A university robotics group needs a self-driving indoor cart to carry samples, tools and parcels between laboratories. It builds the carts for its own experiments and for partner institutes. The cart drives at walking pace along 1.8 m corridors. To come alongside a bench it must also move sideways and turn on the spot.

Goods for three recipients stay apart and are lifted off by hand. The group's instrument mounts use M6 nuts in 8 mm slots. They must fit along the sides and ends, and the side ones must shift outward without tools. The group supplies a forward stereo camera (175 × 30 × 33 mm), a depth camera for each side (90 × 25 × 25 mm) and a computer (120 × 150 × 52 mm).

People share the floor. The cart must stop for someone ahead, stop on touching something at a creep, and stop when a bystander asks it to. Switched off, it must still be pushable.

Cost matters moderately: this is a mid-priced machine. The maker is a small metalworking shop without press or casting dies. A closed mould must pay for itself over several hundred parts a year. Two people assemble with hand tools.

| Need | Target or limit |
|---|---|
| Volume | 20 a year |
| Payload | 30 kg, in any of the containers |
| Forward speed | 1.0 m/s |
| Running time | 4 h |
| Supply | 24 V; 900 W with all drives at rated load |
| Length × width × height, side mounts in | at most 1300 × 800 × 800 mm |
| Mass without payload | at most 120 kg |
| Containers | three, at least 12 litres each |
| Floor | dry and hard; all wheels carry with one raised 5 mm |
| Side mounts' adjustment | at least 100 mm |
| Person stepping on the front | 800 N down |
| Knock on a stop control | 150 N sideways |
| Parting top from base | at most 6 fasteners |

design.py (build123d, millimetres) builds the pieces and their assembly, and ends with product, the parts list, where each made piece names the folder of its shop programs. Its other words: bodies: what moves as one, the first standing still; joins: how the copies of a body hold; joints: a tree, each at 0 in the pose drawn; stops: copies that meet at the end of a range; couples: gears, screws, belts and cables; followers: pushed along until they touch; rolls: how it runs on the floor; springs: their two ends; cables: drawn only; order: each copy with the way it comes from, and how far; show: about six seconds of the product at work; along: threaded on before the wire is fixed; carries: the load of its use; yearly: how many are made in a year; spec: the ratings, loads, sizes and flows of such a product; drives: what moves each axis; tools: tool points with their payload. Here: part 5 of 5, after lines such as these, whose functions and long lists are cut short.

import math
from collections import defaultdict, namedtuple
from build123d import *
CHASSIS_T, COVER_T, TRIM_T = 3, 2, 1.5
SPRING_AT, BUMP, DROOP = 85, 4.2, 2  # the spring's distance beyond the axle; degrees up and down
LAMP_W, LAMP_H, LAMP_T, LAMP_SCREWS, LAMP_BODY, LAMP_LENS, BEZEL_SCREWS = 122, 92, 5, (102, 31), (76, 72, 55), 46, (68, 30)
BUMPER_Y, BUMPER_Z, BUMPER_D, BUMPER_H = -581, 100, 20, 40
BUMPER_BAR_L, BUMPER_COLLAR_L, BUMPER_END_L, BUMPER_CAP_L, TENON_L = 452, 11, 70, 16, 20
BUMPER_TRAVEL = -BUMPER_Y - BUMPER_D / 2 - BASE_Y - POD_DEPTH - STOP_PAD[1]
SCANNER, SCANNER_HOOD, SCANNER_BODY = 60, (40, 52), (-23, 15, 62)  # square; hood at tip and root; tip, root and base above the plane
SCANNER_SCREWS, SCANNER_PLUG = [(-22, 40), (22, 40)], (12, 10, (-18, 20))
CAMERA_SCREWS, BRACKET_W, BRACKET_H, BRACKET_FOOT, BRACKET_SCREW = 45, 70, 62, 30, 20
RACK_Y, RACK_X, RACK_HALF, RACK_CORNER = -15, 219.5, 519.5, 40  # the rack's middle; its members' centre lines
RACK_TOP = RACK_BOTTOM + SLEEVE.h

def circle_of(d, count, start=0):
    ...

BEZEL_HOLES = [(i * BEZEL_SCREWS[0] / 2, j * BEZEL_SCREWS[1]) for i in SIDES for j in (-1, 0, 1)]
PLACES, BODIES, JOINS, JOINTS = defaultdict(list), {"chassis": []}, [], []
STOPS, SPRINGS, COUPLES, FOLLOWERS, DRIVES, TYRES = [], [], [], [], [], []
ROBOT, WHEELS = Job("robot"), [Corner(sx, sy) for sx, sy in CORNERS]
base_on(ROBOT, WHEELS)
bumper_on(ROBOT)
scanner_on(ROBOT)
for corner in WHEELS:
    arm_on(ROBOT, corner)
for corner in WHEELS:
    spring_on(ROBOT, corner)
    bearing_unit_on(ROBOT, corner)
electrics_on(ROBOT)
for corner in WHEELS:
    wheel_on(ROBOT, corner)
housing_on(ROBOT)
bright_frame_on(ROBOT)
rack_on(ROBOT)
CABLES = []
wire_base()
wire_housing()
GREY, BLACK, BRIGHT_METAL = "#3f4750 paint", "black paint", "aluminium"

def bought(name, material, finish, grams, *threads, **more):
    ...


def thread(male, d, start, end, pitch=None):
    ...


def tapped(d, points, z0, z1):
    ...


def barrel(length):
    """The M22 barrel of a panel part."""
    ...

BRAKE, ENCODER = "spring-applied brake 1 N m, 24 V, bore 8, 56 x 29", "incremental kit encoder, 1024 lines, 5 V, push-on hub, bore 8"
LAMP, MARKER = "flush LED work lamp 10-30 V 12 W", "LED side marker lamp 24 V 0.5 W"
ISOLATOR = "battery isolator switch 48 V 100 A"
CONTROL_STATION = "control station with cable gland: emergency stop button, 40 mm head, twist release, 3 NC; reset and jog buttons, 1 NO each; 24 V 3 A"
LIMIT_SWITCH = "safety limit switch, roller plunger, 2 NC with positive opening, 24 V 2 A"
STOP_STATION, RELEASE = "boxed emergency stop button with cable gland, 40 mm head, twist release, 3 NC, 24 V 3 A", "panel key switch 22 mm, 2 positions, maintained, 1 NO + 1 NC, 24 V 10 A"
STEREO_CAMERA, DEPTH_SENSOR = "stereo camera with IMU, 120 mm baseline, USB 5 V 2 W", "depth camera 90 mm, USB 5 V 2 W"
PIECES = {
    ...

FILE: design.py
    "Brake disc": bought(BRAKE, "steel", "steel", 25),
    "Encoder": bought(ENCODER, "aluminium", "black anodised", 32),
    "Encoder disc": bought(ENCODER, "acetal (POM)", "grey plastic", 1.8),
    "Work lamp": bought(LAMP, "aluminium A380", BLACK, 380, tapped(3, BEZEL_HOLES, LAMP_T + 2, LAMP_T - 5)),
    "Work lamp lens": bought(LAMP, "PC", "chrome", 10),
    "Marker lamp": bought(MARKER, "ABS", "black plastic", 8),
    "Marker lens": bought(MARKER, "PC", "#c8401c plastic", 6),
    "Flap socket": bought("panel socket with flap, 50 x 50 flange, 2 poles, coding A, 50 V 16 A", "PA6", "#d8d8d4 plastic", 60),
    "Charging inlet": bought("panel inlet with flap, 50 x 50 flange, 2 pins and a pilot, coding B, 50 V 16 A", "PA6", "#d8d8d4 plastic", 60),
    "Release switch": bought(RELEASE, "zinc", "chrome", 45, barrel(13)),
    "Release switch contacts": bought(RELEASE, "PA6", "grey plastic", 28),
    "Isolator": bought(ISOLATOR, "PA6", "black plastic", 120),
    "Isolator knob": bought(ISOLATOR, "PA6", "red plastic", 12),
    "Sonar": bought("ultrasonic sensor M22, RS-485 and switching output, 24 V 0.3 W", "ABS", "black plastic", 18, barrel(28)),
    "Panel nut": bought("fixing ring M22 x 1.5", "PA6", "black plastic", 2, thread(False, 22, (0, 0, 0), (0, 0, 6), 1.5)),
    "Stop station": bought(STOP_STATION, "PC", "grey plastic", 45),
    "Stop station lid": bought(STOP_STATION, "PC", "yellow plastic", 80),
    "Stop station head": bought(STOP_STATION, "PA6", "red plastic", 14),
    "Control station": bought(CONTROL_STATION, "PC", "grey plastic", 75),
    "Control station lid": bought(CONTROL_STATION, "PC", "yellow plastic", 150),
    "Control station head": bought(CONTROL_STATION, "PA6", "red plastic", 14),
    "Reset button": bought(CONTROL_STATION, "PA6", "blue plastic", 9),
    "Jog button": bought(CONTROL_STATION, "PA6", "black plastic", 9),
    "Safety scanner": bought("safety laser scanner 60 x 60 x 85, 270 degrees, 4 m protective field, 2 safe outputs, 24 V 4 W", "aluminium", "black plastic", 250,
                             *[thread(False, 3, (x, SCANNER / 2, z), (x, SCANNER / 2 - 5, z)) for x, z in SCANNER_SCREWS]),
    "Antenna": bought("Wi-Fi dome antenna, M22 stud", "ABS", "black plastic", 45, barrel(14)),
    "Stereo camera": bought(STEREO_CAMERA, "aluminium", BLACK, 160, tapped(3, circle_of(CAMERA_SCREWS, 2), 0, 5)),
    "Stereo lens": bought(STEREO_CAMERA, "glass", "#70757a plastic", 2),
    "Depth camera": bought(DEPTH_SENSOR, "aluminium", BRIGHT_METAL, 68, tapped(3, circle_of(CAMERA_SCREWS, 2), 0, 5)),
    "Depth camera window": bought(DEPTH_SENSOR, "glass", "black plastic", 4),
    "Bumper switch": bought(LIMIT_SWITCH, "zinc", "grey paint", 70),
    "Switch plunger": bought(LIMIT_SWITCH, "stainless steel", "stainless steel", 16),
    "Battery": bought("LiFePO4 battery 25.6 V 40 Ah, 100 A, with protection circuit and thermistor", "ABS", "black plastic", 8500),
    "Motor driver": bought("brushless servo driver 24 V, 10 A rated, 20 A peak, RS-485, with safe torque off, encoder output and inrush limiter", "aluminium", BLACK, 260),
    "Fuse block": bought("blade fuse block, 6 ways with minus bus, 32 V 100 A", "PA6", "black plastic", 190),
    "Contactor": bought("DC contactor 48 V 100 A, coil 24 V 3 W, with mirror contact", "PA6", "black plastic", 190),
    "Main fuse": bought("fuse holder with MIDI fuse 80 A 58 V", "PA6", "black plastic", 45),
    "Branch fuse": bought("fuse holder with blade fuse 15 A 58 V", "PA6", "black plastic", 25),
    "Light fuse": bought("fuse holder with blade fuse 3 A 58 V", "PA6", "black plastic", 25),
    "Brake relay": bought("changeover relay module, break before make, 24 V 10 A, coil 24 V 0.7 W, with varistor on its output", "PA6", "grey plastic", 55),
    "Charging diode": bought("ideal diode module 40 V 30 A", "aluminium", BLACK, 45),
    "Converter": bought("DC-DC converter 24 V to 12 V, 120 W, with input fuse", "aluminium", BRIGHT_METAL, 290),
    "Safety controller": bought("safety controller 24 V 5 W, with speed monitoring, 24 inputs, 8 outputs and 2 relay outputs 4 A", "PA6", "yellow plastic", 320),
    "Computer": bought("fanless embedded computer 12 V 30 W", "aluminium", BLACK, 1100),
}

product = {
    "name": "Mecanum wheel carrier robot",
    "yearly": 20,
    "pieces": PIECES,
    "bodies": BODIES,
    "joins": JOINS,  # the corners of pods and shell are welded to themselves too, and clinch nuts grip by the sheet that flows into them
    "joints": JOINTS,
    "stops": STOPS,
    "springs": SPRINGS,
    "couples": COUPLES,
    "followers": FOLLOWERS,
    "drives": DRIVES,  # 0.48 N m (1.15 peak) x 40 x 0.9; 3000 rpm / 40 gives 1.0 m/s
    "rolls": {"along": [0, -1, 0], "wheels": TYRES},
    "tools": [{"on": "Deck-1", "at": [0, RACK_Y, RACK_TOP + COVER_T], "payload_kg": 30}],
    "carries": [{"on": ["Bin-1", "Bin-2", "Bin-3"], "newtons": 300}],
    # Battery rail, 25.6 V, 78 A peak: battery (100 A), main fuse (80 A), isolator; 16 mm2 cores. Each of three branches has a 15 A fuse and 2.5 mm2 cores.
    #   Ahead of the isolator: the charging inlet (12 A), through a diode that keeps its pins dead. Behind it: the control rail, and the service sockets, which take no charger's plug and each return to the minus bus.
    # Drive rail, 24 V, 30 A rated and 72 A peak: battery rail through both contactors to the fuse block; a 25 A way and 2 x 2.5 mm2 for each driver, and no other load.
    #   Each driver feeds its motor (7.5 A rated, 18 A peak; 3 x 1.5 mm2 and Hall cores) and reads its encoder (5 V), which it passes on to the safety controller.
    # Control rail, 24 V, 8 A: to the converter's fused input, looped on to the controller board (5 A fuse) and to two 3 A fuses, one for the safety controller (0.7 A with coils and scanner), one for the brakes.
    #   The board switches six work lamps (3 A) and four markers (0.1 A), feeds the sonars, talks to drivers and sonars by RS-485, and trades 24 V enable and status signals with the safety controller.
    #   The safety controller reads the scanner, both stop buttons and each bumper switch on two channels, the sonars of each face, the contactors' mirror contacts, the charger's pilot, the release switch, reset and jog.
    #   On a stop it takes the drivers' torque off, drops both contactors and cuts the brakes, which no coasting motor can hold open.
    # Brakes, 24 V, 1.6 A on 0.5 mm2 cores: all four hang on the brake relay's common contact and its minus, which goes straight to the minus bus. The relay never joins its two feeds.
    #   At rest, to run: control rail, 3 A fuse, the safety controller's relay outputs.
    #   Pulled in, to push: the isolator's live side, 3 A fuse, release switch, a third contact of the rear and of the front stop button, then the relay's coil and working contact.
    #   So the brakes open with the isolator off, and either stop button still applies them. The release switch's other contact locks the drives out.
    # Speed, as the safety controller watches it on the encoders:
    #   Only forward travel may pass 0.1 m/s, and only while the scanner's field is free: 0.8 m ahead of the bumper, 1.05 m wide, 73 mm above the floor. Walls beside it don't count.
    #   From 1.03 m/s the robot stands after 0.41 m (0.2 s, then 2.5 m/s2), which leaves 0.1 m for the scanner's error and 0.29 m for a foot.
    #   With the field taken, and always backward, sideways and on the spot, it creeps at 0.1 m/s with its thrust held to 250 N; the sonars that face the way it goes stop it, and the others are passed over.
    #   Those on the ends stop it at 0.15 m; those on the flanks at 0.3 m, which clears the side rails when they are fully out.
    #   From 0.1 m/s the bumper trips after 2 mm and the robot stands 7 mm on, within the stroke.
    #   For what hangs lower than the robot's top, the computer stops it by the stereo camera, through the board's enable signal. Until that has been tested, 0.1 m/s is the limit among people.
    #   Reset starts no motion. After it, with the bumper still pressed, holding the jog button lets the robot creep 0.2 m backward; both buttons are on the left flank, beside the way it goes and in sight of the bumper.
    # Computer rail, 12 V, 3 A: converter to the computer, which feeds and reads the three cameras and reaches the board by USB.
    #   This rail, the USB, the sonars' bus and outputs and the leads of both stations pass the drawer connector in the neck.
    # 900 W is the input with all four motors at rated load. Mean use is 219 W (travel 85, brakes 38, computer and cameras 40, lamps 27, controls and scanner 29): 4.2 hours on 90% of 1024 Wh.
    "cables": CABLES,
    "order": ROBOT.steps,
    "show": [
        {"light": True, "seconds": 0.4},
        {"move": {"roll": 700}, "seconds": 2},
        {"move": {"bumper": BUMPER_TRAVEL}, "seconds": 0.4},
        {"move": {"bumper": 0}, "seconds": 0.4},
        *[{"move": {c.arm: angle for c in diagonal}, "seconds": 0.3} for diagonal in (WHEELS[:2], WHEELS[2:]) for angle in (BUMP, 0)],
        {"move": {"roll": 0}, "seconds": 2},
    ],
    "spec": {
        "grams": 90000, "volts": 24, "watts": 900, "run_hours": 4,
        "loads": [{"on": "Bumper bar-1", "newtons": 800, "way": [0, 0, -1], "at": [BUMPER_BAR_L / 2 - 10, BUMPER_Y, BUMPER_Z + BUMPER_H / 2]}],  # someone steps on the bumper
    },
}
